**Kick-off: bench tissue processor**

Small pathology laboratories still move biopsies from bath to bath by hand, late into the evening. They need an automated tissue processor for the bench: a machine that dips one basket of samples in turn into a series of open containers overnight.

What it must do:
- Ten baths: eight of alcohol (no xylene) for one hour each, then two of molten paraffin for two hours each. Reagents are dear, so no bath may hold more than 1.6 L.
- Take at least 40 cassettes of 40 x 28 x 7 mm. The wet load weighs up to 2 kg. The operator loads and unloads without tools.
- Take no more than 60 s from one bath to the next, or the tissue dries.
- Paraffin melting at up to 56 °C goes in solid. It must be liquid when the samples arrive, and stay at 60 to 65 °C around them.
- The basket must not fall if the power fails.
- The sides are guarded, and opening the guard stops all motion and heating.
- One spilled bath must not reach the electrics.

Where it stands:
- In a bay 1,050 mm wide and 1,050 mm deep, with 1,050 mm of height under the laboratory's extraction canopy. Handles and moving parts count; the guard is shut.
- The bench takes a dry machine of 65 kg.
- It has one 230 V socket, from which it may draw 1,500 W.

We expect to build 20 a year, to order, at a works cost of about 6,000 euros. We are a small shop that fabricates and machines metal. We have one welder, and no money for moulds or press tools.

---

**Ten baths in one bay**

The basket sets the scale. Forty cassettes are 40 x 7.8 cm³ = 0.31 L of solid boxes, and loosely piled they need two or three times that. A basket 90 mm across and 200 mm high, in 2 mm sheet, holds 0.93 L in its lowest 160 mm. A vessel of 101.6 mm tube with a 2 mm wall leaves 3.8 mm round it, and at 190 mm deep it holds 1.42 L.

Ten such vessels in a row are 1,016 mm long even if they touch, and a frame of 20 mm tube makes that 1,056 mm, so a row is too wide. Two rows of five fit, but need three drives. A turntable of vessels needs two, but it must turn all the liquid and take mains to moving heaters. I put the vessels on a fixed circle and swing the basket over them on an arm. At a radius of 300 mm and 36° apart, their centres are 185 mm apart, which leaves 84 mm between vessels for fingers, and 58 mm between the two sleeved wax pots.

The arm goes from first to last bath and returns the same way, so what its cable winds round the shaft unwinds again. That takes 324°. A finger on the shaft meets a fixed pin after 328°.

**Lifting at the tip**

I could raise the whole column, but then a sliding column carries the overhung load. I lift at the arm's tip instead, where the force is straight. The motor raises 25 N of load, 9 N of basket and a few newtons of holder and screw: about 40 N. A bought linear stepper rated at 222 N does this, with a 1/4-32 screw running through it. The thread climbs 0.79 mm a turn, an angle of about 2.5°, under the 6° or so of friction, so the load can't drive it back. A belt hoist would need a brake.

The basket dips 177 mm below the rim, stays 13 mm above the floor, and clears the rim by 24 mm when raised. That is 201 mm of travel, with a hard stop 1 mm beyond each end. A pin on the holder runs in a slotted guide, so that the screw can't spin. Chamfers on vessel and basket let the basket find its way in from 6 mm off.

The basket hangs on four 6 mm pins by bayonet hooks: push up, twist 16°, let go. It drops 9 mm into upright pockets, so it can't turn off by itself.

**The arm and its bearings**

The load is 7.5 N m at 300 mm, and arm, head and basket make it about 15 N m. Shaft and arm are 25.4 mm stainless bar, joined by a bought tee clamp. Two 6004 bearings sit either side of a 5 mm rib in a turned hub, 17 mm between centres, so each takes about 15 / 0.017 = 0.9 kN. If the lift stalls at 222 N, arm and head make it about 70 N m and 4.1 kN, still below their static rating of about 5 kN.

A NEMA 17 stepper under the tray turns the shaft directly. A belt reduction would hold the arm more firmly, but adds pulleys, a tensioner and cost. I estimate 0.43 kg m² for the arm; one station in 5 s on a smooth ramp then takes 0.07 N m plus friction, and the motor has 0.5. The price is a soft hold: 0.5 N m is only 1.7 N at the basket. The motor's brake holds no more firmly, so the controller homes the arm after each loading, and an encoder reports a missed angle.

**Vessels and wax**

The alcohol vessels are polypropylene tube with a welded floor. In stainless they would add about 8 kg, and I have only 3 kg of margin below 65 kg. The wax pots are stainless, because heat must pass through them. Each pot's floor sits 17 mm up in its tube and stands on a bought 600 W plate. A heater round the wall would tie the pot to a cable; from a plate it simply lifts off. The floor is ground flat after welding to seat well. Left bare, 130 mm of a pot's wall would lose about 13 W at 60 °C; a 13 mm sleeve of nitrile foam, glued on, cuts that to about 4 W. It starts 70 mm above the tray, so the infrared sensor sees a band of matt tape round the wall, which isn't drawn, however the pot is turned.

A Pt100 in each plate limits it to 90 °C, and an infrared sensor aimed at the pot's wall trims it. A thermostat and a thermal fuse stand behind both.

**Liquid above, current below**

Electrics beside the baths would widen the machine, so they hang under the front, in a cabinet of 1.5 mm stainless sheet. Above them the baths stand on a 3 mm stainless tray with a rim 20 mm deep inside; one bath spreads to about 3 mm. Every hole in the tray has a seal or thread sealant. The cabinet's roof laps over its cover's sides and ends in a gutter.

The frame is 20 x 20 x 2 mm aluminium tube, 870 mm square and 940 mm high. Its 19 m, door included, weigh 7 kg; in steel they would weigh 20 kg and break the mass limit. Three sides have 4 mm acrylic panels and the fourth a hinged door. Over the panels one could still reach the arm, so a folded lid of 2 mm aluminium is screwed to the top ring. It stands 25 mm above the raised lift screw, and its slots, 6 mm wide, keep fingers out and leave 0.1 m² open to the canopy. Under the tray one could reach the turning coupling and the stop finger above it, so a 1.5 mm stainless sheet closes each open side of the drive. A magnetic door switch and the emergency stop act through a safety relay, which cuts both drives and both heaters until someone presses start.

**Making twenty**

Without moulds or special dies, everything we make is cut from stock. Frame tubes share one section and are sawn, drilled in jigs, TIG welded and coated; threads are rivet nuts set afterwards. Tray, cabinet, lid, holder, bracket and guide are laser-cut and folded, with an inner radius of one thickness. The basket's holes and hooks are cut flat before rolling. Hub, shaft, arm and vessel locators are turned. The hub's two seats are finished in one chucking, so that they line up. Motors, bearings, clamp, heaters and controls are bought.

For assembly, the frame is welded first and the fitted-out cabinet hung in it. Hub, shaft, drive with its guards, locators and heaters go on the tray, which is lowered in and bolted to two cross rails. Then the cabinet is closed and the vessels are set in. The lift head is clamped to the shaft while its basket stands centred in a vessel, which sets reach, angle and plumb together. Panels, door and lid come last.

**Check against the memo**

- Ten baths: met. Volume: met, 1.42 L to the brim, of 1.6 L.
- Forty cassettes: the volume is there; a loose pile above 160 mm must be settled, so to be tested. Load: met, sized for 25 N, and 2 kg is 20 N. Loading without tools: met.
- 60 s between baths: I estimate 20 s up, 5 s across and 20 s down; to be tested. That turns the lift at 760 rev/min, where a stepper pushes far less than its rating, so its thrust there must first be read from the maker's curve.
- Wax: not yet met for a 56 °C grade, and my weakest point. I estimate under 4 hours to melt a 45 °C grade, but up to 8 hours for a 56 °C grade, and the basket reaches the wax after 8. So for a hard grade the controller heats the pots for 4 hours before the basket is loaded, which makes 12. If the melt stirs poorly, wax at the basket's foot may settle near 68 °C, and a hard grade may stay solid at the top. The sleeves work against that, but a trial with solid 56 °C wax must show whether 4 hours are early enough, and whether foot and top keep to 60 to 65 °C. If it fails, the pots need heat in their walls as well.
- Power failure: met, the screw locks itself. There is no hand release, so a dipped basket stays dipped.
- Guarding: met, by panels and door at the sides, the lid on top, and fixed sheet round coupling and finger. The interlock and the canopy's draw through the lid are to be tested.
- Spill: the tray holds it; the seals are to be tested.
- Bay: met, 880 mm wide, 920 mm deep over the handle, and 980 mm high over the lid, which leaves 70 mm under the canopy. The screw, fully up, reaches 953 mm and stays inside.
- Mass: estimated at 62 kg, which leaves 3 kg for wiring, higher collars and error; to be weighed. Power: met, two 600 W plates and the 24 V supply take 1,300 W of 1,500 W.
- Cost: not yet costed against the 6,000 euros. Stock tube, folded sheet, the direct drive and the bought lift serve it.

Other weak points: the lift has no overload release. A basket landing on a rim at 222 N would put 222 x 0.045 = 10 N m into a thin screw and could bend it, so the driver's current is set for about 80 N. That is twice the 40 N to be lifted, but with this weight it still puts 120 x 0.045 = 5.4 N m into the screw: about 350 MPa in its 5.4 mm core, where 304 yields near 210 MPa. So the lift must get an overload switch. The guide's foot is only 8 mm above the rims, though it passes 6 mm outside them. The tee clamp has no pins and holds shaft and arm by friction alone, so a hard knock can shift the arm; it must be pinned once set. A vessel pushed hard can stay tilted in its 20 mm collar: 1 mm of play there puts its rim 10 mm off, and the basket forgives 6 mm. Collars must be 40 mm high to halve that, for 1 kg more. The polypropylene rules out xylene. The electrics aren't explosion-proof, so the machine relies on the canopy. So a flow switch for the canopy's duct and a 16 A contactor in a wall box go with each machine. The laboratory's electrician fits the contactor ahead of the bay's socket, outside the vapour, and it cuts the machine's mains when the canopy fails, though that stops the run. The machine may not be used until this has been fitted and tried. The kit hangs on the wall, so it isn't in the model. Whether vapour reaches the cabinet even with extraction has to be measured.

**Open points**

These hold up the machine's release:

- The wax trial, until it passes.
- The canopy's draw through the lid and the vapour at the cabinet, until both are measured.
- The lift's overload switch, the clamp's pins and the higher collars, until they are drawn.
- The lift's thrust at speed and the cost, until both are worked out.

design.py (build123d, millimetres) builds the pieces and their assembly, and ends with product, the parts list, where each made piece names the folder of its shop programs. Its other words: bodies: what moves as one, the first standing still; joins: how the copies of a body hold; joints: a tree, each at 0 in the pose drawn; after: joints that move first; holds_by: the pair that keeps a setting, or hand, or load; stops: copies that meet at the end of a range; cables: drawn only; order: each copy with the way it comes from, and how far; show: about six seconds of the product at work; comes_out: pulls right out; carries: the load of its use; yearly: how many are made in a year; spec: the ratings, loads, sizes and flows of such a product; turn: leaves its place by turning; tolerances: datums, sizes and fits that matter, by piece. Part 1 of 3:

FILE: design.py
"""Rotary-arm tissue processor: a basket is dipped in turn into ten vessels inside a guard frame."""
from math import asin, cos, degrees, radians, sin, tan

from build123d import *


# Frame: x runs along the door, which is at +y
WIDTH, HEIGHT, DECK = 870, 940, 240
TUBE, TUBE_WALL, TUBE_R, VENT = 20, 2, 4, 3  # wall, and vent holes for welding
FACE = WIDTH / 2
CORNER = FACE - TUBE / 2
OPENING = WIDTH - 2 * TUBE
LEG_H, POST_H = DECK - 2 * TUBE, HEIGHT - TUBE - DECK
CROSS_Y, STUD_X, SPACER_D, SPACER_HOLES = 250, 175, 10, (8, 11)  # cross rails, and the tray's studs with their spacers
CLEAR = {3: 3.4, 4: 4.5, 5: 5.5, 12: 12.5, 16: 16.5}  # clearance holes
M3_NUT, M4_NUT, NUT_SINK, CLINCH_D = 5, 6, 0.5, 4.2  # holes for rivet nuts in the tubes and for clinch nuts in the cabinet

# Side panels and their tabs
PANEL_T, PANEL_GAP, PANEL_HOLE, WASHER_T = 4, 2, 6, 0.8  # thickness, to bear a hand
TAB_L, TAB_H, TAB_T, TAB_R, TAB_HOLES = 55, 30, 3, 3, (39, 18)
TAB_X, TAB_Z = CORNER - TAB_HOLES[0] / 2, (300, 850)
TAB_ROWS = [z + side * TAB_HOLES[1] / 2 for z in TAB_Z for side in (-1, 1)]
PANEL_SCREW_X = CORNER - TAB_HOLES[0]
MID_Z = DECK + POST_H / 2

# Lid: its rim laps over the top ring, and its top clears the raised lift screw by 25
LID_T, LID_TOP, LID_FOOT, LID_SCREW_X = 2, HEIGHT + 40, HEIGHT - 16, 300
LID_SLOT, LID_PITCH, LID_ROWS = (74, 6), (100, 30), (8, 27)  # slots too narrow for a finger

# Door
DOOR_GAP, BAR_Z = 3, (425, 725)
STILE_X = CORNER - TUBE - DOOR_GAP
DOOR_FOOT, DOOR_TOP = DECK + DOOR_GAP, HEIGHT - 1.5 * TUBE - DOOR_GAP
BAR_L, STILE_L, STILE_Z = 2 * STILE_X - TUBE, DOOR_TOP - DOOR_FOOT, (DOOR_TOP + DOOR_FOOT) / 2
DOOR_SCREW_X = (-360, 0, 360)
HINGE_H, HINGE_T, HINGE_PITCH = 50, 6, 30
HINGE_X, HINGE_Y = -(CORNER + STILE_X) / 2, FACE + HINGE_T
HINGE_ROWS = [z + side * HINGE_PITCH / 2 for z in TAB_Z for side in (-1, 1)]
HANDLE_PITCH, HANDLE_OUT = 180, 45
CATCH_Z, CATCH_PITCH, STRIKE_PITCH, STRIKE_T = 340, 24, 52, 2
SWITCH_Z, SWITCH_PITCH, SWITCH_SIZE, ASIDE = 870, 40, (16, 60, 13), 3  # switch and catch stand clear of the side panel
FOOT_T = 3  # what bought fittings leave under a screw's head

# Tray and stations
TRAY, TRAY_T, TRAY_H = 820, 3, 23
TRAY_WINGS = TRAY_T - 0.2  # the rims meet, and each corner is welded tight; the bead is left out
FLOOR = DECK + TRAY_T
REACH, STATIONS, ARM_ANGLE = 300, 10, 84
STEP = 360 / STATIONS
FIRST_STATION = ARM_ANGLE - STEP  # the arm stands over station 2; 1 to 8 hold alcohols and no xylene, 9 and 10 hold wax
VESSEL_D, VESSEL_H, VESSEL_T, WELD_GAP = 101.6, 210, 2, 0.1
VESSEL_BORE = VESSEL_D - 2 * VESSEL_T
FOOT_H, POT_GAP = 18, 1  # the floors sit up in the tubes, fillet welded from below; a wax pot's floor stands on its heater
SKIM = 0.3  # ground off under a wax pot's floor after welding, so that it lies flat on its plate
SLEEVE_T, SLEEVE_FOOT, SLEEVE_L = 13, 70, 130  # foam round each wax pot, above the infrared sensor's view
FUNNEL, FUNNEL_H = 1.2, 2  # lead-in on each vessel's mouth and on the basket's foot
LOCATOR_D, LOCATOR_T, LOCATOR_PCD = 155, 3, 138
COLLAR_D, COLLAR_H, LOCATOR_BORE, EDGE = 114, 20, 102.6, 0.5
HEATER_D, HEATER_FOOT, HEATER_GAP, HEATER_SEAL, NECK_D, NECK_L = 90, 36, 4, 22, 16, 14  # a plate on a small foot, clear of the tray
PROBE_D, PROBE_H, PROBE_NECK, PROBE_R, PROBE_ANGLE = 12, 58, 14, 95, 45  # an infrared sensor looks at each wax pot's wall, near the basket's foot
TRAY_GLANDS, TRAY_EARTH, FRAME_EARTH_X = [(75, 75), (385, 385)], (150, 150), 300
STUD_FOOT, SEAL_T = 0.8, 1  # a weld stud's flange, and the bonded seals under screws that pass the tray

# Hub and shaft; the seats take bearings 6004
BEARING_BORE, BEARING_D, BEARING_W, RING_D = 20, 42, 12, 27
HUB_FLANGE, HUB_T, HUB_D, HUB_H, HUB_PCD = 92, 5, 55, 31, 70
RIB_D, RIB_T, SEAT_D, JOURNAL_D = 36, 5, 41.99, 20  # the arm's moment turns with the shaft, so the outer rings are the tight ones
ORING_D, CORD, REBATE = 87, 2, 1.6  # O-rings are squeezed 20 %
CAP_T, CAP_BORE = 1.5, 27  # a cover shuts the hub's top
VRING_BORE, VRING_D, VRING_H, VRING_PRESS = 24.5, 33.4, 6, 0.3  # a V-ring is stretched over the shaft, and its lip runs on that cover
SEAT_H = (HUB_H - RIB_T) / 2
HUB_TOP = FLOOR + HUB_T
CAP_TOP = HUB_TOP + CAP_T
SHOULDER = HUB_TOP - SEAT_H + BEARING_W
BAR_D, SHAFT_TOP = 25.4, 755
JOURNAL_L, STUB_D, STUB_L = 51.5, 5, 10
GROOVE_D, GROOVE_W, GROOVE_AT = 19, 1.3, 2 * BEARING_W + RIB_T + 0.1  # for a circlip DIN 471 20 x 1.2

# Swing drive under the tray: direct and microstepped; 0.07 N m moves the loaded arm one station in 5 s
PLATE_T, PLATE_W, SIDE_H, SIDE_HOLES = 10, 100, 70, (120, 76)
PLATE_L, PLATE_TOP = SIDE_HOLES[0] + PLATE_T, DECK - SIDE_H
MOTOR_FACE = PLATE_TOP - PLATE_T
NEMA17, NEMA17_HOLES, PILOT_D, SWING_MOTOR_L, MOTOR_SHAFT_L, SWING_PLUGS = 42.3, 31, 22, 127, 22, (-55, -113)
SIDE_TAP, GUARD_TAP, ARM_TAP, TAP_ROOM, DOWEL_GRIP = 11, 6, 10, 3, 0.03
COUPLING_D, COUPLING_L, COUPLING_Z = 19.1, 22.9, MOTOR_FACE + 12
COUPLING_SCREWS = [(5.5, 3, z) for z in (3, COUPLING_L - 3)]
FINGER_D, FINGER_L, FINGER_TIP, FINGER_Z = 8, 60, 48, DECK - SIDE_H / 2  # the tip turns just inside the drive's guards
STOP_D, STOP_L, STOP_R, STOP_ANGLE = 16, 50, 44, -STEP / 2
SENSOR_D, SENSOR_L, SENSOR_GAP = 8, 50, 1
OVERRUN = STEP / 2 - degrees(asin((FINGER_D + STOP_D) / 2 / STOP_R))
SWING = (-STEP - OVERRUN, 360 - 2 * STEP + OVERRUN)

# Arm and lift head: x runs along the arm
ARM_Z, ARM_START, ARM_HOLES = 725, 18, 12
CLAMP_D, CLAMP_H, CLAMP_L, CLAMP_BACK, CLAMP_GAP, CLAMP_T = 36, 60, 80, 30, 1, 4
CLAMP_SCREWS = [(x, z) for x in (-24, 32, 70) for z in (-24, 24)]
SHEET, BRACKET_T = 2, 3  # the bracket bears the lift motor's stall, the guide a knock
BRACKET_W, BRACKET_BACK, BRACKET_TIP, LUG_H, LUG_HOLE_Z = 41, 27, 42, 25, 15
BRACKET_Z = ARM_Z - LUG_HOLE_Z
ARM_L = REACH - BRACKET_BACK - ARM_START
NEMA14, NEMA14_HOLES, LIFT_MOTOR_L, PILOT_H = 35, 26, 34, 2
LEAD_D, LEAD_L, LEAD, LEAD_GRIP, LEAD_NUT = 6.35, 254, 0.794, 9, 3  # 1/4-32 UNEF; a nut at each end is the hard stop against the motor
HOLDER, HOLDER_H, HOLDER_TOP = 102, 22, 618
BOSS_D, BOSS_H, SPIGOT_D, BOSS_TAP = 12, 19, 8, 12
PIN_D, PIN_IN, PIN_OUT, PIN_DROP = 6, 38, 65, 17
PIN_COLLAR, PIN_COLLAR_L, PIN_LEAD = 10, 3.5, 1  # collars inside the holder's rim centre the basket within 0.5
PIN_Z, PIN_SEAT = HOLDER_TOP - PIN_DROP, HOLDER / 2 - SHEET
GUIDE_X, GUIDE_START, GUIDE_FOOT, GUIDE_HOLE_X, GUIDE_HOLES, SLOT_W, SLOT_SPARE = 60, 19, 461, 32, 16, 6.5, 1.5
GUIDE_Z, BOSS_TOP = BRACKET_Z + BRACKET_T, HOLDER_TOP + BOSS_H
LEAD_Z, STOP_NUT_Z = BOSS_TOP - LEAD_GRIP, BOSS_TOP - LEAD_GRIP + LEAD_L - LEAD_NUT
LIFT = (GUIDE_Z + LIFT_MOTOR_L - STOP_NUT_Z, GUIDE_Z - PILOT_H - BOSS_TOP - LEAD_NUT)
LIFT_OVERRUN = 1  # each limit switch is set to trip just before the hard stop
DIPPED, RAISED = LIFT[0] + LIFT_OVERRUN, LIFT[1] - LIFT_OVERRUN
SLOT_Z = (PIN_Z + LIFT[0] - SLOT_SPARE, PIN_Z + LIFT[1] + SLOT_SPARE)
LIMIT_SIZE, LIMIT_PITCH, LIMIT_SET = (15, 36, 6), 12, 3  # a slot lets each switch be set up or down
LIMIT_GAP = 0.7  # close to the small stainless pin, but behind the edge of the guide's slot, so that the pin can't rub it
LIMIT_Y = -(PIN_D / 2 + LIMIT_GAP + LIMIT_SIZE[0] / 2)
SPOT_D, SPOT_AT = 4, 15  # its sensing spot, from its middle; it trips as the pin's leading edge comes level with the spot
LIMIT_Z = (PIN_Z + DIPPED - PIN_D / 2 + SPOT_AT, PIN_Z + RAISED + PIN_D / 2 - SPOT_AT)
LIMITS = [(LIMIT_Y, LIMIT_Z[0], 0), (-LIMIT_Y, LIMIT_Z[1], 180)]  # y, z, turn: the upper is end for end across the slot, so both spots face the pin
JUNCTION_Y, JUNCTION_Z, JUNCTION_PITCH = -6, 698, 18
CABLE_D, CABLE_R, CLIP_X, CLIP_Z, CLIP_ROLL, POST_CLIP_Z = 5, BAR_D / 2 + 3.5, (110, 240), 660, 140, (740, 620, 500)
BIGHT = (125, 125, 400)  # the lift's lead bows out to here, and stays slack when the last station has wound it round the shaft

# Basket
BASKET_D, BASKET_H, BASKET_SEAM, HOOK_DROP = 90, 200, 330, 6
BASKET_R, BASKET_Z = (BASKET_D - SHEET) / 2, PIN_Z + HOOK_DROP - BASKET_H
POCKET_W, ENTRY_W, HOOK_TURN, LIP_R = 7, 8.5, 16, 2  # bayonet hooks: an entry, a level run under a round lip, and an upright pocket
POCKET_Z, LIP_Z, RUN_Z = BASKET_H - HOOK_DROP - (POCKET_W - PIN_D) / 2, BASKET_H - 11, BASKET_H - 18.5
HOOK_RISE, RUN_PLAY = PIN_DROP - SHEET - HOOK_DROP, 0.5  # pushed up against the holder, the basket is free to turn
DRAIN_D, DRAIN_ROWS, DRAIN_PITCH, DRAIN_FOOT = 7, 12, 15, 6
BASKET_FLOOR = DRAIN_FOOT - DRAIN_D / 2 + 1 - SHEET  # the lowest holes reach 1 below the floor's top, so that no pool stays on it
DRAIN_ANGLES = [field + 18 * k for field in (77, 257) for k in range(-2, 3)]

# Cabinet under the door
CASE_W, CASE_H, CASE_D, CASE_T, CASE_LIP, CASE_LIP_END = 450, 196, 200, 1.5, 18, 8
ROOF_W, ROOF_D, GUTTER_H = CASE_W + 2 * CASE_T, 210, 12  # the roof's eaves lie on the cover's sides, and its front is a gutter outside the sill
FLOOR_D, SEAM = 145, 0.5  # the floor is short enough to pass the press brake's ram; the cover closes the rest
CASE_Y, CASE_Z, BACK_W = FACE - CASE_D, DECK - TUBE - CASE_H / 2, CASE_W - 2 * CASE_T - SEAM
COVER_FOOT, COVER_TOP = 2 * CASE_T - CASE_H / 2, CASE_H / 2 - CASE_T - SEAM
CASE_SCREW_X, COVER_SCREW_Y, COVER_SCREW_Z = 120, (30, 115), 12 - CASE_H / 2
EAVE_SCREW_Y, EAVE_SCREW_Z = (30, 175), -COVER_SCREW_Z  # the cover hangs from the eaves, and carries the floor
ROOF_HOLES = [(d, end * x, y) for d, x, y in ((6, STUD_X, CROSS_Y), (5, CASE_SCREW_X, CORNER)) for end in (-1, 1)]
RAIL_L, RAIL_Z, RAIL_SCREWS, RAIL_H = 340, 25, 320, 7.5  # top-hat rail EN 60715, 35 x 7.5
GLAND_X, GLAND_Z = [-190 + 30 * k for k in range(13)], -65
EARTH_AT, COVER_EARTH_AT, LUG_L, LUG_BARREL = (195, -40), (130, -70), 10, 6
UNITS = {"supply": (40, 100), "block": (12, 50), "relay": (18, 70), "safety": (22.5, 100), "driver": (25, 75)}  # width, depth
UNIT_X = {"supply": [125], "block": [90, 75, 60], "relay": [30, 0], "safety": [-35], "driver": [-70, -115]}
UNIT_H, WAYS, WAY_PITCH = 90, 7, 11
SCREEN_X, SCREEN, SCREEN_BODY, SCREEN_SCREWS = -28, (210, 146, 6), (190, 136, 30), (201, 120)
BUTTON_D, BUTTON_L, STOP_AT, START_AT, BUZZER_AT = 22, 40, (134, 25), (-175, 35), (-175, -35)
INLET_AT, INLET_FLANGE, INLET_BODY, INLET_SCREWS = (195, 25), (50, 56, FOOT_T), (27, 47, 30), 40  # in the back, where the tray shelters it

LOW = (Align.CENTER, Align.CENTER, Align.MIN)
HIGH = (Align.CENTER, Align.CENTER, Align.MAX)
UP, DOWN, RIGHT, LEFT, BACK, FRONT = (0, 0, 1), (0, 0, -1), (1, 0, 0), (-1, 0, 0), (0, 1, 0), (0, -1, 0)


def facing(point, way):
    """A place at point whose z points that way; on an upright face its y points up."""
    return Plane(point, x_dir=RIGHT if way[2] else Vector(UP).cross(Vector(way)), z_dir=way).location


def pair(middle, pitch):
    return middle - pitch / 2, middle + pitch / 2


def grid(dx, dy):
    return [(x, y) for x in pair(0, dx) for y in pair(0, dy)]


def polar(r, angle):
    return r * cos(radians(angle)), r * sin(radians(angle))


# Hole patterns
STATION_AT = [Rot(Z=FIRST_STATION + k * STEP) * Pos(REACH, 0) for k in range(STATIONS)]
LOCATOR_HOLES = [polar(LOCATOR_PCD / 2, 90 * k) for k in range(4)]
LOCATOR_SCREWS = [tuple((at * Pos(hole)).position)[:2] for at in STATION_AT for hole in LOCATOR_HOLES]
HEATERS = [tuple(at.position)[:2] for at in STATION_AT[-2:]]
PROBES = [tuple(Vector(at) + Vector(polar(PROBE_R, PROBE_ANGLE)))[:2] for at in HEATERS]
HUB_HOLES = [polar(HUB_PCD / 2, 60 + 120 * k) for k in range(3)]
STUDS = grid(2 * STUD_X, 2 * CROSS_Y)
GUIDE_TAPS = [(y, z) for y, at, _ in LIMITS for z in pair(at, LIMIT_PITCH)] + [(y, JUNCTION_Z) for y in pair(JUNCTION_Y, JUNCTION_PITCH)]
PANEL_SCREWS = [(x, z) for x in (-PANEL_SCREW_X, PANEL_SCREW_X) for z in TAB_ROWS]
DOOR_SCREWS = [(x, z) for x in DOOR_SCREW_X for z in (*BAR_Z, DOOR_TOP)]
SCREEN_HOLES = [(SCREEN_X + x, z) for x, z in grid(*SCREEN_SCREWS)]
INLET_HOLES = [(x, INLET_AT[1]) for x in pair(INLET_AT[0], INLET_SCREWS)]
RAIL_HOLES = [(x, RAIL_Z) for x in pair(0, RAIL_SCREWS)]

# Tubes: length on the middle line, mitres, and holes as (x, the face that it is in, diameter)
RAIL = (2 * CORNER, (45, 45), [(0, DOWN, VENT)])
TOP_RAIL = (2 * CORNER, (45, 45), [(0, DOWN, VENT)] + [(x, FRONT, M4_NUT) for x in (-LID_SCREW_X, LID_SCREW_X)])
SILL = (2 * CORNER, (45, 45), [(x, DOWN, M4_NUT) for x in (-FRAME_EARTH_X, -CASE_SCREW_X, CASE_SCREW_X)])
CROSS_RAIL = (OPENING, (0, 0), [(x, face, d) for x in (-STUD_X, STUD_X) for face, d in zip((UP, DOWN), SPACER_HOLES)])
LEG = (LEG_H, (0, 0), [(0, BACK, VENT)])
POST = (POST_H, (0, 0), [(z - MID_Z, face, M3_NUT) for z in TAB_ROWS for face in (UP, FRONT)])
HINGE_POST = (POST_H, (0, 0), [(z - MID_Z, UP, M3_NUT) for z in TAB_ROWS] + [(z - MID_Z, BACK, M4_NUT) for z in HINGE_ROWS])
LATCH_POST = (POST_H, (0, 0), [(z - MID_Z, DOWN, M3_NUT) for z in TAB_ROWS]
              + [(z - MID_Z, FRONT, M4_NUT) for z in pair(CATCH_Z, CATCH_PITCH) + pair(SWITCH_Z, SWITCH_PITCH)])
HINGE_STILE = (STILE_L, (0, 45), [(z - STILE_Z, UP, M4_NUT) for z in HINGE_ROWS])
LATCH_STILE = (STILE_L, (0, 45), [(z - STILE_Z, DOWN, M4_NUT) for z in pair(MID_Z, HANDLE_PITCH)]
               + [(z - STILE_Z, UP, M4_NUT) for z in pair(CATCH_Z, STRIKE_PITCH) + pair(SWITCH_Z, SWITCH_PITCH)])
DOOR_RAIL = (2 * STILE_X, (45, 45), [(x, UP, M3_NUT) for x in DOOR_SCREW_X])
DOOR_BAR = (BAR_L, (0, 0), [(x, UP, M3_NUT) for x in DOOR_SCREW_X])


def strip(t, *corners):
    """Section of a bent sheet along its middle line; the inner radius is one thickness."""
    with BuildSketch() as section:
        with BuildLine():
            FilletPolyline(*corners, radius=1.5 * t)
        trace(line_width=t)
    return section.sketch


def on_tube(x, face):
    return facing(Vector(x, 0, 0) + Vector(face) * TUBE / 2, face)


def square_tube(length, mitres, holes):
    """Lies along x; its mitres make it longer on the -y side."""
    with BuildPart() as tube:
        with BuildSketch(Plane.YZ):
            RectangleRounded(TUBE, TUBE, TUBE_R)
            RectangleRounded(TUBE - 2 * TUBE_WALL, TUBE - 2 * TUBE_WALL, TUBE_R - TUBE_WALL, mode=Mode.SUBTRACT)
        extrude(amount=length / 2 + TUBE, both=True)
        for end, mitre in zip((-1, 1), mitres):
            split(bisect_by=Plane((end * length / 2, 0, 0), z_dir=(end, tan(radians(mitre)), 0)), keep=Keep.BOTTOM)
        for x, face, d in holes:
            with Locations(on_tube(x, face)):
                if d in (M3_NUT, M4_NUT):
                    CounterSinkHole(d / 2, d / 2 + NUT_SINK, 2 * TUBE_WALL, 90)
                else:
                    Hole(d / 2, depth=2 * TUBE_WALL)
    return tube.part


def make_rail():
    return square_tube(*RAIL)


def make_top_rail():
    return square_tube(*TOP_RAIL)


def make_sill():
    return square_tube(*SILL)


def make_cross_rail():
    return square_tube(*CROSS_RAIL)


def make_leg():
    return square_tube(*LEG)


def make_post():
    return square_tube(*POST)


def make_hinge_post():
    return square_tube(*HINGE_POST)


def make_latch_post():
    return square_tube(*LATCH_POST)


def make_hinge_stile():
    return square_tube(*HINGE_STILE)


def make_latch_stile():
    return square_tube(*LATCH_STILE)


def make_door_rail():
    return square_tube(*DOOR_RAIL)


def make_door_bar():
    return square_tube(*DOOR_BAR)


def pan(size, height, t, wings):
    """A square sheet with four edges folded up; wings lengthen the rims toward the corners."""
    half, flat = (size - t) / 2, size / 2 - 2 * t
    with BuildPart() as folded:
        for plane in (Plane.XZ, Plane.YZ):
            with BuildSketch(plane):
                add(strip(t, (-half, height), (-half, t / 2), (half, t / 2), (half, height)))
            extrude(amount=flat, both=True)
        with Locations((0, 0, 2 * t)), PolarLocations(half, 4):
            Box(t, 2 * (flat + wings), height - 2 * t, align=LOW)
    return folded.part


def make_tray():
    with BuildPart() as tray:
        add(pan(TRAY, TRAY_H, TRAY_T, TRAY_WINGS))
        with BuildSketch():
            Circle(HUB_D / 2 + 0.25)
            with Locations(LOCATOR_SCREWS):  # tapped M3
                Circle(3 / 2)
            with Locations(HUB_HOLES + grid(*SIDE_HOLES)):
                Circle(CLEAR[5] / 2)
            with Locations(TRAY_GLANDS + PROBES):
                Circle(CLEAR[12] / 2)
            with Locations(HEATERS):
                Circle(CLEAR[NECK_D] / 2)
        extrude(amount=TRAY_T, mode=Mode.SUBTRACT)
    return tray.part

def make_lid():
    """Drawn rim up; it hangs upside down over the top ring."""
    screw_z = LID_TOP - HEIGHT + TUBE / 2
    with BuildPart() as lid:
        add(pan(WIDTH + 2 * LID_T, LID_TOP - LID_FOOT, LID_T, 0))
        with Locations([facing((x, 0, screw_z), BACK) for x in (-LID_SCREW_X, LID_SCREW_X)]
                       + [facing((0, y, screw_z), RIGHT) for y in (-LID_SCREW_X, LID_SCREW_X)]):
            Hole(CLEAR[4] / 2)
        with BuildSketch(), GridLocations(*LID_PITCH, *LID_ROWS):
            SlotCenterToCenter(*LID_SLOT)
        extrude(amount=LID_T, mode=Mode.SUBTRACT)
    return lid.part


def make_locator():
    with BuildPart() as locator:
        Cylinder(LOCATOR_D / 2, LOCATOR_T, align=LOW)
        Cylinder(COLLAR_D / 2, COLLAR_H, align=LOW)
        Hole(LOCATOR_BORE / 2)
        chamfer(locator.edges().group_by(Axis.Z)[-1], EDGE)
        with Locations(LOCATOR_HOLES):
            Hole(CLEAR[3] / 2)
    return locator.part


def ring(outside, bore, height):
    with BuildPart() as part:
        with BuildSketch():
            Circle(outside / 2)
            if bore:
                Circle(bore / 2, mode=Mode.SUBTRACT)
        extrude(amount=height)
    return part.part


def beaker_wall(height):
    with BuildPart() as wall:
        add(ring(VESSEL_D, VESSEL_BORE, height))
        with Locations((0, 0, height)):
            Cone(VESSEL_BORE / 2, VESSEL_BORE / 2 + FUNNEL, FUNNEL_H, align=HIGH, mode=Mode.SUBTRACT)
    return wall.part


def make_vessel_wall():
    return beaker_wall(VESSEL_H)


def make_wax_pot_wall():
    return beaker_wall(VESSEL_H - POT_GAP)


def make_vessel_floor():
    return ring(VESSEL_BORE - 2 * WELD_GAP, 0, VESSEL_T)


def make_wax_pot_floor():
    return ring(VESSEL_BORE - 2 * WELD_GAP, 0, VESSEL_T - SKIM)


def make_hub():
    """Origin: the middle of the flange's top."""
    with BuildPart() as hub:
        Cylinder(HUB_FLANGE / 2, HUB_T, align=HIGH)
        Cylinder(HUB_D / 2, HUB_H, align=HIGH)
        Hole(RIB_D / 2)
        with Locations((0, 0, 0), (0, 0, SEAT_H - HUB_H)):
            Cylinder(SEAT_D / 2, SEAT_H, align=HIGH, mode=Mode.SUBTRACT)
        levels = hub.edges().filter_by(GeomType.CIRCLE).group_by(Axis.Z)
        chamfer(levels[0] + levels[-1], EDGE)
        with Locations((0, 0, -HUB_T)):
            add(ring(HUB_FLANGE, ORING_D, REBATE), mode=Mode.SUBTRACT)
        with Locations(HUB_HOLES):
            Hole(CLEAR[5] / 2)
    return hub.part


def make_bearing_cover():
    """Bedded on the hub's flange with sealant."""
    with BuildPart() as cover:
        add(ring(HUB_FLANGE - 2 * EDGE, CAP_BORE, CAP_T))
        with Locations(HUB_HOLES):
            Hole(CLEAR[5] / 2)
    return cover.part

def make_shaft():
    """Origin: the shoulder that stands on the upper bearing."""
    with BuildPart() as shaft:
        Cylinder(BAR_D / 2, SHAFT_TOP - SHOULDER, align=LOW)
        Cylinder(JOURNAL_D / 2, JOURNAL_L, align=HIGH)
        Cylinder(STUB_D / 2, JOURNAL_L + STUB_L, align=HIGH)
        levels = shaft.edges().filter_by(GeomType.CIRCLE).group_by(Axis.Z)
        chamfer([levels[0][0], levels[1].sort_by(SortBy.RADIUS)[-1], levels[-1][0]], EDGE)
        with Locations((0, 0, -GROOVE_AT - GROOVE_W)):
            add(ring(BAR_D, GROOVE_D, GROOVE_W), mode=Mode.SUBTRACT)
        with Locations(facing((0, 0, FINGER_Z - SHOULDER), RIGHT)):
            Hole(FINGER_D / 2)
        with Locations(facing((0, JOURNAL_D / 2, FINGER_Z - SHOULDER), BACK)):  # M4 for the finger's set screw
            Hole(4 / 2, depth=JOURNAL_D / 2)
    return shaft.part


def make_side_plate():
    with BuildPart() as plate:
        Box(PLATE_T, PLATE_W, SIDE_H)
        with Locations([facing((0, y, way[2] * SIDE_H / 2), way) for y in pair(0, SIDE_HOLES[1]) for way in (UP, DOWN)]):
            Hole(5 / 2, depth=SIDE_TAP)
            Hole(4.2 / 2, depth=SIDE_TAP + TAP_ROOM)
        with Locations([facing((0, way[1] * PLATE_W / 2, 0), way) for way in (FRONT, BACK)]):  # M3 for the drive's guards
            Hole(3 / 2, depth=GUARD_TAP)
            Hole(2.5 / 2, depth=GUARD_TAP + TAP_ROOM)
        with Locations(facing((0, 0, 0), RIGHT)):  # M8 x 1 for the home sensor
            Hole(SENSOR_D / 2)
    return plate.part


def make_motor_plate():
    """Takes a NEMA 17 face from below."""
    with BuildPart() as plate:
        Box(PLATE_L, PLATE_W, PLATE_T, align=HIGH)
        Hole(PILOT_D / 2)
        with GridLocations(NEMA17_HOLES, NEMA17_HOLES, 2, 2):
            Hole(CLEAR[3] / 2)
        with GridLocations(*SIDE_HOLES, 2, 2):
            Hole(CLEAR[5] / 2)
        with Locations(polar(STOP_R, STOP_ANGLE)):
            Hole((STOP_D - DOWEL_GRIP) / 2)
    return plate.part


def make_drive_guard():
    """Closes one open side of the swing drive, between tray and motor plate."""
    with BuildPart() as guard:
        Box(PLATE_L, SIDE_H - 1, CASE_T, align=LOW)
        with GridLocations(SIDE_HOLES[0], 0, 2, 1):
            Hole(CLEAR[3] / 2)
    return guard.part


def make_arm():
    """Along z; origin at the tip."""
    with BuildPart() as arm:
        Cylinder(BAR_D / 2, ARM_L, align=HIGH)
        chamfer(arm.edges().filter_by(GeomType.CIRCLE), EDGE)
        with GridLocations(ARM_HOLES, 0, 2, 1):
            Hole(4 / 2, depth=ARM_TAP)
            Hole(3.3 / 2, depth=ARM_TAP + TAP_ROOM)
    return arm.part


def make_lift_bracket():
    """Takes a NEMA 14 face; origin under the motor's axis."""
    lug_x = BRACKET_T / 2 - BRACKET_BACK
    with BuildPart() as bracket:
        with BuildSketch(Plane.XZ):
            add(strip(BRACKET_T, (lug_x, LUG_H), (lug_x, BRACKET_T / 2), (BRACKET_TIP, BRACKET_T / 2)))
        extrude(amount=BRACKET_W / 2, both=True)
        fillet(bracket.edges().group_by(Axis.Z)[-1].filter_by(Axis.X) + bracket.edges().group_by(Axis.X)[-1].filter_by(Axis.Z), BRACKET_T)
        Hole(PILOT_D / 2 + 0.15)
        with GridLocations(NEMA14_HOLES, NEMA14_HOLES, 2, 2):
            Hole(CLEAR[3] / 2)
        with Locations([(GUIDE_HOLE_X, y) for y in pair(0, GUIDE_HOLES)]):
            Hole(CLEAR[4] / 2)
        with Locations([facing((lug_x, y, LUG_HOLE_Z), LEFT) for y in pair(0, ARM_HOLES)]):
            Hole(CLEAR[4] / 2, depth=BRACKET_T)
    return bracket.part


def make_guide():
    """Origin on the motor's axis, level with the flange's underside."""
    x = GUIDE_X - BRACKET_T / 2
    with BuildPart() as guide:
        with BuildSketch(Plane.XZ):
            add(strip(BRACKET_T, (GUIDE_START, BRACKET_T / 2), (x, BRACKET_T / 2), (x, GUIDE_FOOT - GUIDE_Z)))
        extrude(amount=BRACKET_W / 2, both=True)
        fillet(guide.edges().group_by(Axis.Z)[0].filter_by(Axis.X), BRACKET_T)
        with Locations([(GUIDE_HOLE_X, y) for y in pair(0, GUIDE_HOLES)]):
            Hole(CLEAR[4] / 2)
        with BuildSketch(Plane((GUIDE_X, 0, -GUIDE_Z), x_dir=BACK, z_dir=RIGHT)):
            with Locations((0, sum(SLOT_Z) / 2)):
                SlotCenterToCenter(SLOT_Z[1] - SLOT_Z[0], SLOT_W, rotation=90)
            with Locations(GUIDE_TAPS):  # M3
                Circle(3 / 2)
        extrude(amount=-BRACKET_T, mode=Mode.SUBTRACT)
    return guide.part


def make_holder():
    """Drawn rim up; it hangs upside down."""
    with BuildPart() as holder:
        add(pan(HOLDER, HOLDER_H, SHEET, 0))
        Hole(SPIGOT_D / 2 + WELD_GAP)
        with Locations([facing((0, 0, PIN_DROP), way) for way in (RIGHT, BACK)]):
            Hole(PIN_D / 2 + WELD_GAP)
    return holder.part


def make_holder_boss():
    """Origin: the shoulder that stands on the holder; tapped 1/4-32 UNEF for the lead screw."""
    with BuildPart() as boss:
        Cylinder(BOSS_D / 2, BOSS_H, align=LOW)
        chamfer(boss.edges().sort_by(Axis.Z)[-1], EDGE)
        Cylinder(SPIGOT_D / 2, SHEET, align=HIGH)
        with Locations((0, 0, BOSS_H)):
            Hole(LEAD_D / 2, depth=BOSS_TAP)
            Hole((LEAD_D - LEAD) / 2, depth=BOSS_TAP + TAP_ROOM)
    return boss.part


def make_basket_pin():
    """Points outward along z; origin where its collar meets the holder's rim."""
    with BuildPart() as pin:
        Cylinder(PIN_COLLAR / 2, PIN_COLLAR_L, align=HIGH)
        chamfer(pin.edges().sort_by(Axis.Z)[0], PIN_LEAD)
        with Locations((0, 0, PIN_IN - PIN_SEAT)):
            Cylinder(PIN_D / 2, PIN_OUT - PIN_IN, align=LOW)
        ends = pin.edges().sort_by(Axis.Z)
        chamfer([ends[0], ends[-1]], EDGE)
    return pin.part


def make_basket_wall():
    def radial(angle):
        return Plane.YZ.rotated((0, 0, angle))

    def hooks(share):
        return [radial(90 * k + share * HOOK_TURN) for k in range(4)]

    rising = (Align.CENTER, Align.MIN)
    with BuildPart() as wall:
        Cone(BASKET_D / 2 - FUNNEL, BASKET_D / 2, FUNNEL_H, align=LOW)
        with Locations((0, 0, BASKET_H)):
            Cylinder(BASKET_D / 2, BASKET_H - FUNNEL_H, align=HIGH)
        Hole(BASKET_D / 2 - SHEET)
        with BuildSketch(*map(radial, DRAIN_ANGLES)), Locations([(0, DRAIN_FOOT + k * DRAIN_PITCH) for k in range(DRAIN_ROWS)]):
            Circle(DRAIN_D / 2)
        with BuildSketch(*hooks(0)), Locations((0, POCKET_Z)):
            Circle(POCKET_W / 2)
            Rectangle(POCKET_W, POCKET_Z - RUN_Z, align=(Align.CENTER, Align.MAX))
        with BuildSketch(*hooks(0.5)), Locations((0, RUN_Z)):
            Rectangle(2 * BASKET_R * sin(radians(HOOK_TURN / 2)), LIP_Z - RUN_Z, align=rising)
        with BuildSketch(*hooks(1)), Locations((0, RUN_Z)):
            Rectangle(ENTRY_W, BASKET_H - RUN_Z, align=rising)
        extrude(amount=BASKET_D, mode=Mode.SUBTRACT)
        fillet(wall.edges().filter_by(GeomType.LINE).filter_by_position(Axis.Z, LIP_Z - 0.1, LIP_Z + 0.1), LIP_R)
    return wall.part


def make_basket_floor():
    return ring(BASKET_D - 2 * (SHEET + WELD_GAP), 0, SHEET)


def make_tab():
    with BuildPart() as tab:
        with BuildSketch():
            RectangleRounded(TAB_L, TAB_H, TAB_R)
            for x, y in grid(*TAB_HOLES):  # the panel's pair is tapped M3
                with Locations((x, y)):
                    Circle((CLEAR[3] if x > 0 else 3) / 2, mode=Mode.SUBTRACT)
        extrude(amount=TAB_T)
    return tab.part


def glazing(width, height, holes):
    with BuildPart() as panel:
        with BuildSketch():
            RectangleRounded(width, height, TAB_R)
            with Locations([(x, z - MID_Z) for x, z in holes]):
                Circle(PANEL_HOLE / 2, mode=Mode.SUBTRACT)
        extrude(amount=PANEL_T)
    return panel.part


def make_side_panel():
    return glazing(OPENING - 2 * PANEL_GAP, POST_H - 2 * PANEL_GAP, PANEL_SCREWS)


def make_door_panel():
    return glazing(BAR_L - 2 * PANEL_GAP, POST_H - 2 * DOOR_GAP, DOOR_SCREWS)


def make_cabinet():
    """Back, roof with eaves and gutter, and floor with two lips for the cover; origin in the middle of the back's outside."""
    top, side, lip = (CASE_H - CASE_T) / 2, CASE_W / 2 - 1.5 * CASE_T, CASE_H / 2 - CASE_LIP
    back, gutter = CASE_T / 2, ROOF_D - CASE_T / 2
    with BuildPart() as cabinet:
        with BuildSketch(Plane.YZ):
            add(strip(CASE_T, (gutter, CASE_H / 2 + GUTTER_H), (gutter, top), (back, top), (back, COVER_FOOT)))
        extrude(amount=BACK_W / 2, both=True)
        with BuildSketch(Plane.YZ):
            add(strip(CASE_T, (back, 0), (back, -top), (FLOOR_D, -top)))
        extrude(amount=side - 1.5 * CASE_T, both=True)
        for up, x, depth, short in ((1, (ROOF_W - CASE_T) / 2, ROOF_D, 2 * CASE_T), (-1, side, FLOOR_D, CASE_LIP_END)):
            with BuildSketch(Plane.XZ.offset(-short)):
                add(strip(CASE_T, (-x, up * lip), (-x, up * top), (x, up * top), (x, up * lip)))
            extrude(amount=depth - 2 * short, dir=BACK)
        with BuildSketch(Plane.XZ):
            add(back_cutouts())
        extrude(amount=-CASE_T, mode=Mode.SUBTRACT)
        for d, x, y in ROOF_HOLES:
            with Locations((x, y - CASE_Y, CASE_H / 2)):
                Hole(d / 2, depth=CASE_T)
        with Locations([facing((0, y, COVER_SCREW_Z), RIGHT) for y in COVER_SCREW_Y]):
            Hole(CLINCH_D / 2)
        with Locations([facing((0, y, EAVE_SCREW_Z), RIGHT) for y in EAVE_SCREW_Y]):
            Hole(CLEAR[3] / 2)
    return cabinet.part


def cutouts(at, body, *holes):
    """A window for a unit's body, and holes as (diameter, places)."""
    with BuildSketch() as sketch:
        with Locations(at):
            Rectangle(body[0] + 0.5, body[1] + 0.5)
        for d, places in holes:
            with Locations(places):
                Circle(d / 2)
    return sketch.sketch


def back_cutouts():
    return cutouts(INLET_AT, INLET_BODY, (CLEAR[12], [(x, GLAND_Z) for x in GLAND_X]), (CLEAR[4], [EARTH_AT]), (CLINCH_D, RAIL_HOLES + INLET_HOLES))


def cover_cutouts():
    return cutouts((SCREEN_X, 0), SCREEN_BODY, (BUTTON_D + 0.3, [STOP_AT, START_AT, BUZZER_AT]), (CLEAR[3], SCREEN_HOLES), (CLEAR[4], [COVER_EARTH_AT]))


def make_cabinet_cover():
    """Front, sides and the front of the floor; the sides end under the eaves' bends. Same origin as the cabinet."""
    side, front, floor = (CASE_W - CASE_T) / 2, CASE_D - CASE_T / 2, (CASE_T - CASE_H) / 2
    with BuildPart() as cover:
        with BuildSketch():
            add(strip(CASE_T, (-side, 0), (-side, front), (side, front), (side, 0)))
        extrude(amount=-COVER_FOOT, both=True)
        with BuildSketch(Plane.YZ):
            add(strip(CASE_T, (front, COVER_TOP), (front, floor), (FLOOR_D + SEAM, floor)))
        extrude(amount=side - 1.5 * CASE_T, both=True)
        with BuildSketch(Plane.XZ.offset(-CASE_D)):
            add(cover_cutouts())
        extrude(amount=CASE_T, mode=Mode.SUBTRACT)
        with Locations([facing((0, y, COVER_SCREW_Z), RIGHT) for y in COVER_SCREW_Y]):
            Hole(CLEAR[3] / 2)
        with Locations([facing((0, y, EAVE_SCREW_Z), RIGHT) for y in EAVE_SCREW_Y]):
            Hole(CLINCH_D / 2)
    return cover.part


# Bought parts, drawn simply

def make_screw(d, length, cap=False):
    """ISO 7380 button head, or ISO 4762 cap head."""
    with BuildPart() as screw:
        head, high = ({2.5: 4.5, 3: 5.5}[d], d) if cap else (1.9 * d, 0.55 * d)
        Cylinder(head / 2, high, align=LOW)
        fillet(screw.edges().sort_by(Axis.Z)[-1], 0.1 * d if cap else 0.45 * d)
        Cylinder(d / 2, length, align=HIGH)
        with BuildSketch(Plane.XY.offset(high)):
            RegularPolygon(0.31 * d, 6, major_radius=False)
        extrude(amount=-0.3 * d, mode=Mode.SUBTRACT)
    return screw.part


def make_set_screw():
    with BuildPart() as screw:
        Cylinder(4 / 2, 6, align=HIGH)
        with BuildSketch():
            RegularPolygon(1, 6, major_radius=False)
        extrude(amount=-2.3, mode=Mode.SUBTRACT)
    return screw.part


def make_nut(d, collar=None):
    """A collar (across, high) is a nylon insert's housing or a flange."""
    flats, high = {4: (7, 3.2), 5: (8, 5), LEAD_D: (9.5, LEAD_NUT), 8: (13, 4), 12: (18, 6), NECK_D: (24, 8), BUTTON_D: (27, 5)}[d]
    with BuildPart() as nut:
        with BuildSketch():
            RegularPolygon(flats / 2, 6, major_radius=False)
        extrude(amount=high)
        if collar:
            Cylinder(collar[0] / 2, collar[1], align=LOW)
        Hole(d / 2)
    return nut.part


def make_rivet_nut(d, hole):
    """As set; origin on the tube's face."""
    with BuildPart() as nut:
        Cylinder(hole / 2, d + 4, align=HIGH)
        Cone(hole / 2, hole / 2 + NUT_SINK, NUT_SINK, align=HIGH)
        with Locations((0, 0, -TUBE_WALL)):
            Cylinder(hole / 2 + 1, 1, align=HIGH)
        CounterBoreHole(d / 2, d / 2 + 0.15, 3)
    return nut.part


def make_clinch_nut():
    with BuildPart() as nut:
        Cylinder(6.3 / 2, 1.5, align=LOW)
        Cylinder(CLINCH_D / 2, 0.9, align=HIGH)
        Hole(3 / 2)
    return nut.part


def make_weld_stud(d, length):
    with BuildPart() as stud:
        Cylinder(d / 2, length, align=LOW)
        Cylinder((d + 1.5) / 2, STUD_FOOT, align=LOW)
    return stud.part


def make_gland():
    with BuildPart() as gland:
        with BuildSketch():
            RegularPolygon(7.5, 6, major_radius=False)
        extrude(amount=3.5)
        with Locations((0, 0, -8)):
            Cylinder(6, 30, align=LOW)
        with Locations((0, 0, 5.5)):
            Cylinder(8.3, 12, align=LOW)
        Hole(3.25)
    return gland.part


def make_circlip(outside, groove, t, gap):
    with BuildPart() as clip:
        add(ring(outside, groove, t))
        Box(outside, gap, t, align=(Align.MIN, Align.CENTER, Align.MIN), mode=Mode.SUBTRACT)
    return clip.part


def stepper(size, length, holes):
    """A motor's body below its face, with pilot and four M3 holes."""
    with BuildPart() as motor:
        Box(size, size, length, align=HIGH)
        chamfer(motor.edges().filter_by(Axis.Z), 2)
        Cylinder((PILOT_D - 0.05) / 2, PILOT_H, align=LOW)
        with GridLocations(holes, holes, 2, 2):
            Hole(3 / 2, depth=4.5)
    return motor.part


def make_swing_motor():
    with BuildPart() as motor:
        add(stepper(NEMA17, SWING_MOTOR_L, NEMA17_HOLES))
        Hole(STUB_D / 2 + 0.03, depth=20)
        with Locations([facing((0, NEMA17 / 2, z), BACK) for z in SWING_PLUGS]):
            Cylinder(6, 10, align=LOW)
    return motor.part


def make_lift_motor():
    with BuildPart() as motor:
        add(stepper(NEMA14, LIFT_MOTOR_L, NEMA14_HOLES))
        Hole(LEAD_D / 2 + 0.03)
        with Locations((0, 0, -LIFT_MOTOR_L)), GridLocations(NEMA14_HOLES, NEMA14_HOLES, 2, 2):
            Hole(2.5, depth=2)
    return motor.part

def make_v_ring():
    """Origin on the face that its lip presses."""
    bore, rim = VRING_BORE / 2, VRING_D / 2
    with BuildPart() as seal:
        with BuildSketch(Plane.XZ):
            Polygon((bore, 1.5), (rim - 0.5, -VRING_PRESS), (rim, 0.3), (bore + 1.5, 2), (rim, 2.5), (rim - 1.5, VRING_H), (bore, VRING_H), align=None)
        revolve(axis=Axis.Z)
    return seal.part


def make_coupling():
    with BuildPart() as coupling:
        add(ring(COUPLING_D, STUB_D, COUPLING_L))
        with Locations([(0, 0, 7.5 + 1.5 * k) for k in range(6)]):  # the beam cuts
            add(ring(COUPLING_D, COUPLING_D - 6, 0.4), mode=Mode.SUBTRACT)
        with Locations((0, 0, 3), (0, 0, COUPLING_L - 3)):  # clamp slits
            Box(COUPLING_D, 0.6, 6, align=(Align.MIN, Align.CENTER, Align.CENTER), mode=Mode.SUBTRACT)
        with Locations([facing(at, BACK) for at in COUPLING_SCREWS]):
            Hole(2.5 / 2)
            Cylinder(2.8 / 2, 3, align=HIGH, mode=Mode.SUBTRACT)
            Cylinder(4.8 / 2, COUPLING_D, align=LOW, mode=Mode.SUBTRACT)
    return coupling.part


def make_clamp_half():
    with BuildPart() as half:
        with Locations(((CLAMP_L - CLAMP_BACK) / 2, 0)):
            Box(CLAMP_L + CLAMP_BACK, 2 * CLAMP_T, CLAMP_H)
        fillet(half.edges().filter_by(Axis.Y), 4)
        for d, mode in ((CLAMP_D, Mode.ADD), (BAR_D, Mode.SUBTRACT)):
            Cylinder(d / 2, CLAMP_H, mode=mode)
            with Locations(facing((0, 0, 0), RIGHT)):
                Cylinder(d / 2, CLAMP_L, align=LOW, mode=mode)
        with Locations([facing((x, 0, z), BACK) for x, z in CLAMP_SCREWS]):
            Hole(CLEAR[4] / 2)
        split(bisect_by=Plane((0, CLAMP_GAP / 2, 0), z_dir=BACK))
    return half.part


def make_heater():
    """Origin under its foot, which has an O-ring's groove; the mains lead and the lead of the Pt100 in the plate leave through the threaded neck."""
    with BuildPart() as heater:
        with Locations((0, 0, FOOT_H)):
            Cylinder(HEATER_D / 2, FOOT_H - HEATER_GAP, align=HIGH)
        Cylinder(HEATER_FOOT / 2, HEATER_GAP, align=LOW)
        add(ring(HEATER_SEAL + 2.6 * CORD, HEATER_SEAL, REBATE), mode=Mode.SUBTRACT)
        Cylinder(NECK_D / 2, NECK_L, align=HIGH)
    return heater.part


def make_wax_sensor():
    """Origin under its shoulder; the head's window looks toward -x."""
    with BuildPart() as sensor:
        Cylinder(PROBE_D / 2, PROBE_NECK, align=HIGH)
        Cylinder(PROBE_D / 2 + 3, 3, align=LOW)
        Cylinder(PROBE_D / 2, PROBE_H, align=LOW)
        with Locations((0, 0, PROBE_H - 8)):
            Box(16, 16, 16)
        with Locations(facing((-8, 0, PROBE_H - 8), LEFT)):
            Hole(4, depth=2)
    return sensor.part


def fitting(size, pitch, d=4, aside=0):
    """A block with two counterbored screw holes along y."""
    with BuildPart() as block:
        with Locations((-aside, 0)):
            Box(*size, align=LOW)
        fillet(block.edges().filter_by(Axis.Z), 2)
        with Locations((0, 0, size[2])), GridLocations(0, pitch, 1, 2):
            CounterBoreHole(CLEAR[d] / 2, d + 0.2, size[2] - FOOT_T)
    return block.part

def make_limit_switch():
    """Its two screws stand in one sunk slot; it senses toward +x at its -y end, and its lead leaves the +y end."""
    with BuildPart() as switch:
        Box(*LIMIT_SIZE, align=LOW)
        fillet(switch.edges().filter_by(Axis.Z), 1)
        for z, width in ((0, CLEAR[3]), (FOOT_T, CLEAR[3] + 3)):
            with BuildSketch(Plane.XY.offset(z)):
                SlotCenterToCenter(LIMIT_PITCH + 2 * LIMIT_SET, width, rotation=90)
            extrude(amount=LIMIT_SIZE[2], mode=Mode.SUBTRACT)
        with Locations(facing((LIMIT_SIZE[0] / 2, -SPOT_AT, LIMIT_SIZE[2] / 2), RIGHT)):
            Hole(SPOT_D / 2, depth=0.2)
    return switch.part


def make_hinge_leaf(on_post):
    """Origin on the pin; the post's leaf has the pin and the two outer knuckles."""
    side, reach = -1 if on_post else 1, CORNER + HINGE_X
    with BuildPart() as leaf:
        with Locations(facing((side * reach, -HINGE_T, 0), BACK)):
            add(fitting((TUBE, HINGE_H, HINGE_T), HINGE_PITCH))
        if on_post:
            Cylinder(HINGE_T, HINGE_H)
            Cylinder(HINGE_T + 0.2, HINGE_H / 2, mode=Mode.SUBTRACT)
            Cylinder(2.5, HINGE_H)
        else:
            Cylinder(HINGE_T + 0.2, HINGE_H, mode=Mode.SUBTRACT)
            Cylinder(HINGE_T, HINGE_H / 2 - 0.1)
            Box(HINGE_T + 1, HINGE_T, HINGE_H / 2 - 0.1, align=(Align.MIN, Align.MAX, Align.CENTER))
            Hole(2.6)
    return leaf.part


def make_handle():
    with BuildPart() as handle:
        with BuildSketch(Plane.YZ):
            Trapezoid(HANDLE_PITCH - 12, HANDLE_OUT, 80, align=(Align.CENTER, Align.MIN))
            Trapezoid(HANDLE_PITCH - 40, HANDLE_OUT - 12, 80, align=(Align.CENTER, Align.MIN), mode=Mode.SUBTRACT)
        extrude(amount=8, both=True)
        fillet(handle.edges().filter_by(Axis.X).group_by(Axis.Z)[-1], 10)
        with GridLocations(0, HANDLE_PITCH - 8, 1, 2):
            Box(16, 24, FOOT_T, align=LOW)
        with GridLocations(0, HANDLE_PITCH, 1, 2):
            Hole(CLEAR[4] / 2, depth=FOOT_T)
    return handle.part


def make_catch():
    """Its magnet reaches across the gap behind the stile, and is the door's stop."""
    with BuildPart() as catch:
        add(fitting((16, 40, 14), CATCH_PITCH, aside=ASIDE))
        with Locations((-18, 0, STRIKE_T)):
            Box(24, 36, 14 - STRIKE_T, align=LOW)
    return catch.part


def make_strike():
    with BuildPart() as strike:
        Box(12, STRIKE_PITCH + 12, STRIKE_T, align=LOW)
        with GridLocations(0, STRIKE_PITCH, 1, 2):
            Hole(CLEAR[4] / 2)
    return strike.part


def make_cable_clip(flat=False):
    """Sits on a bar along z, or on a flat face as far from its origin."""
    with BuildPart() as clip:
        with BuildSketch():
            with Locations((CABLE_R - 1, 0)):
                Rectangle(10, 8)
            if flat:
                Rectangle(BAR_D, BAR_D, mode=Mode.SUBTRACT)
            else:
                Circle(BAR_D / 2, mode=Mode.SUBTRACT)
            with Locations((CABLE_R, 0)):
                Circle(CABLE_D / 2, mode=Mode.SUBTRACT)
        extrude(amount=6, both=True)
    return clip.part


def make_earth_lug():
    with BuildPart() as lug:
        with BuildSketch():
            SlotCenterPoint((0, LUG_L / 2), (0, 0), 8)
            Circle(4.3 / 2, mode=Mode.SUBTRACT)
        extrude(amount=WASHER_T)
        with Locations((0, LUG_L)):
            Cylinder(3, LUG_BARREL, align=LOW)
    return lug.part


def make_din_rail():
    with BuildPart() as rail:
        with BuildSketch(Plane.YZ), Locations((0, RAIL_H / 2)):
            Rectangle(27, RAIL_H)
            with Locations((0, RAIL_H / 2 - 0.5)):
                Rectangle(35, 1)
            with Locations((0, 1)):
                Rectangle(25, RAIL_H, mode=Mode.SUBTRACT)
        extrude(amount=RAIL_L / 2, both=True)
        with GridLocations(RAIL_SCREWS, 0, 2, 1):
            Hole(CLEAR[3] / 2)
    return rail.part


def make_unit(kind):
    """A module that clips on the rail, with a column of terminals in its front."""
    width, depth = UNITS[kind]
    with BuildPart() as unit:
        with Locations((0, 0, RAIL_H - 2.5)):
            Box(width, UNIT_H, depth - RAIL_H + 2.5, align=LOW)
        with Locations((0, 0, RAIL_H)):
            Box(width, 35, 1, align=HIGH, mode=Mode.SUBTRACT)
            Box(width, 34, 3, align=HIGH, mode=Mode.SUBTRACT)
        with Locations((0, 0, depth)), GridLocations(0, WAY_PITCH, 1, WAYS):
            Box(6, 6, 2, mode=Mode.SUBTRACT)
    return unit.part


def panel_unit(bezel, body, holes, d):
    """A unit that goes through the cover from outside; its bezel has brass inserts or plain holes."""
    with BuildPart() as unit:
        Box(*bezel, align=LOW)
        fillet(unit.edges().filter_by(Axis.Z), 3)
        with Locations((0, 0, bezel[2])):  # screen, or the plug's recess
            Box(0.8 * body[0], 0.65 * body[1], 2, mode=Mode.SUBTRACT)
        Box(*body, align=HIGH)
        with Locations(holes):
            Hole(d / 2, depth=5.2)
    return unit.part


def make_button(bezel, head, high):
    with BuildPart() as button:
        Cylinder(bezel / 2, 2, align=LOW)
        Cylinder(BUTTON_D / 2, high, align=LOW)
        Cylinder(BUTTON_D / 2, BUTTON_L, align=HIGH)
        with Locations((0, 0, high)):
            Cylinder(head / 2, high / 3, align=HIGH)
        fillet(button.edges().sort_by(Axis.Z)[-1], high / 6)
    return button.part


# Places of the sub-assemblies
ARM = Rot(Z=ARM_ANGLE)
HEAD = ARM * Pos(REACH, 0)
CASE = Pos(0, CASE_Y, CASE_Z)
SIDES = [Rot(Z=angle) for angle in (0, 90, 270)]
UPRIGHT = Rot(Y=-90)
CLIPS = [ARM * Pos(x, 0, ARM_Z) * Rot(X=CLIP_ROLL) * Rot(Y=-90) for x in CLIP_X] + [Pos(0, 0, CLIP_Z) * Rot(Z=45)]
POST_CLIPS = [Pos(CORNER, FACE - TUBE + BAR_D / 2, z) * Rot(Z=-90) for z in POST_CLIP_Z]
RING_AT = [Rot(Z=90 * k) * Pos(0, -CORNER, z - TUBE / 2) for z in (TUBE, HEIGHT, DECK) for k in (3, 0, 1, 2)]
FITTED_TUBES = {  # the tubes that take rivet nuts, with their places
    "Sill-1": (SILL, RING_AT[-1]),
    **{f"Top rail-{n}": (TOP_RAIL, at) for n, at in enumerate(RING_AT[4:8], 1)},
    **{f"Post-{n}": (POST, side * Pos(-CORNER, -CORNER, MID_Z) * UPRIGHT) for n, side in enumerate(SIDES[:2], 1)},
    "Hinge post-1": (HINGE_POST, Pos(-CORNER, CORNER, MID_Z) * UPRIGHT),
    "Latch post-1": (LATCH_POST, Pos(CORNER, CORNER, MID_Z) * UPRIGHT),
    "Hinge stile-1": (HINGE_STILE, Plane((-STILE_X, CORNER, STILE_Z), UP, BACK).location),
    "Latch stile-1": (LATCH_STILE, Plane((STILE_X, CORNER, STILE_Z), UP, FRONT).location),
    "Door rail-1": (DOOR_RAIL, Plane((0, CORNER, DOOR_TOP), RIGHT, BACK).location),
    **{f"Door bar-{n}": (DOOR_BAR, Plane((0, CORNER, z), RIGHT, BACK).location) for n, z in enumerate(BAR_Z, 1)},
}
TUBE_AT = {name: at for name, (_, at) in FITTED_TUBES.items()}
PANEL_NUTS, FITTING_NUTS = ([(name, at * on_tube(x, face)) for name, (tube, at) in FITTED_TUBES.items() for x, face, d in tube[2] if d == hole]
                            for hole in (M3_NUT, M4_NUT))
TRAY_LUG, FRAME_LUG = facing((*TRAY_EARTH, DECK - STUD_FOOT), DOWN), facing((FRAME_EARTH_X, CORNER, DECK - TUBE - WASHER_T), DOWN)

if __name__ == "__main__":
    def on_cover(at, inside=0):
        return CASE * facing((at[0], CASE_D - inside, at[1]), FRONT if inside else BACK)

    def on_back(at, inside=0):
        return CASE * facing((at[0], inside, at[1]), BACK if inside else FRONT)

    def on_guide(y, z, out=0):
        return HEAD * facing((GUIDE_X + out, y, z), RIGHT)

    rail, leg, post, cross_rail, door_bar = make_rail(), make_leg(), make_post(), make_cross_rail(), make_door_bar()
    top_rail, drive_guard = make_top_rail(), make_drive_guard()
    locator, vessel_wall, vessel_floor, heater = make_locator(), make_vessel_wall(), make_vessel_floor(), make_heater()
    tab, side_panel, side_plate, clamp_half, gland, clip = make_tab(), make_side_panel(), make_side_plate(), make_clamp_half(), make_gland(), make_cable_clip()
    m3x6, m3x8, m3x10, m3x12 = (make_screw(3, length) for length in (6, 8, 10, 12))
    m4x10, m4x12, m4x14, m5x12, m5x16, m5x20 = (make_screw(*size) for size in ((4, 10), (4, 12), (4, 14), (5, 12), (5, 16), (5, 20)))
    m3x14, nut4, nut12, nut22 = make_screw(3, 14, cap=True), *map(make_nut, (4, 12, BUTTON_D))
    lock_nut, flange_nut, clinch_nut = make_nut(4, (6.6, 5)), make_nut(5, (11.8, 1)), make_clinch_nut()
    rivet_nut3, rivet_nut4, tray_stud = make_rivet_nut(3, M3_NUT), make_rivet_nut(4, M4_NUT), make_weld_stud(5, 30)
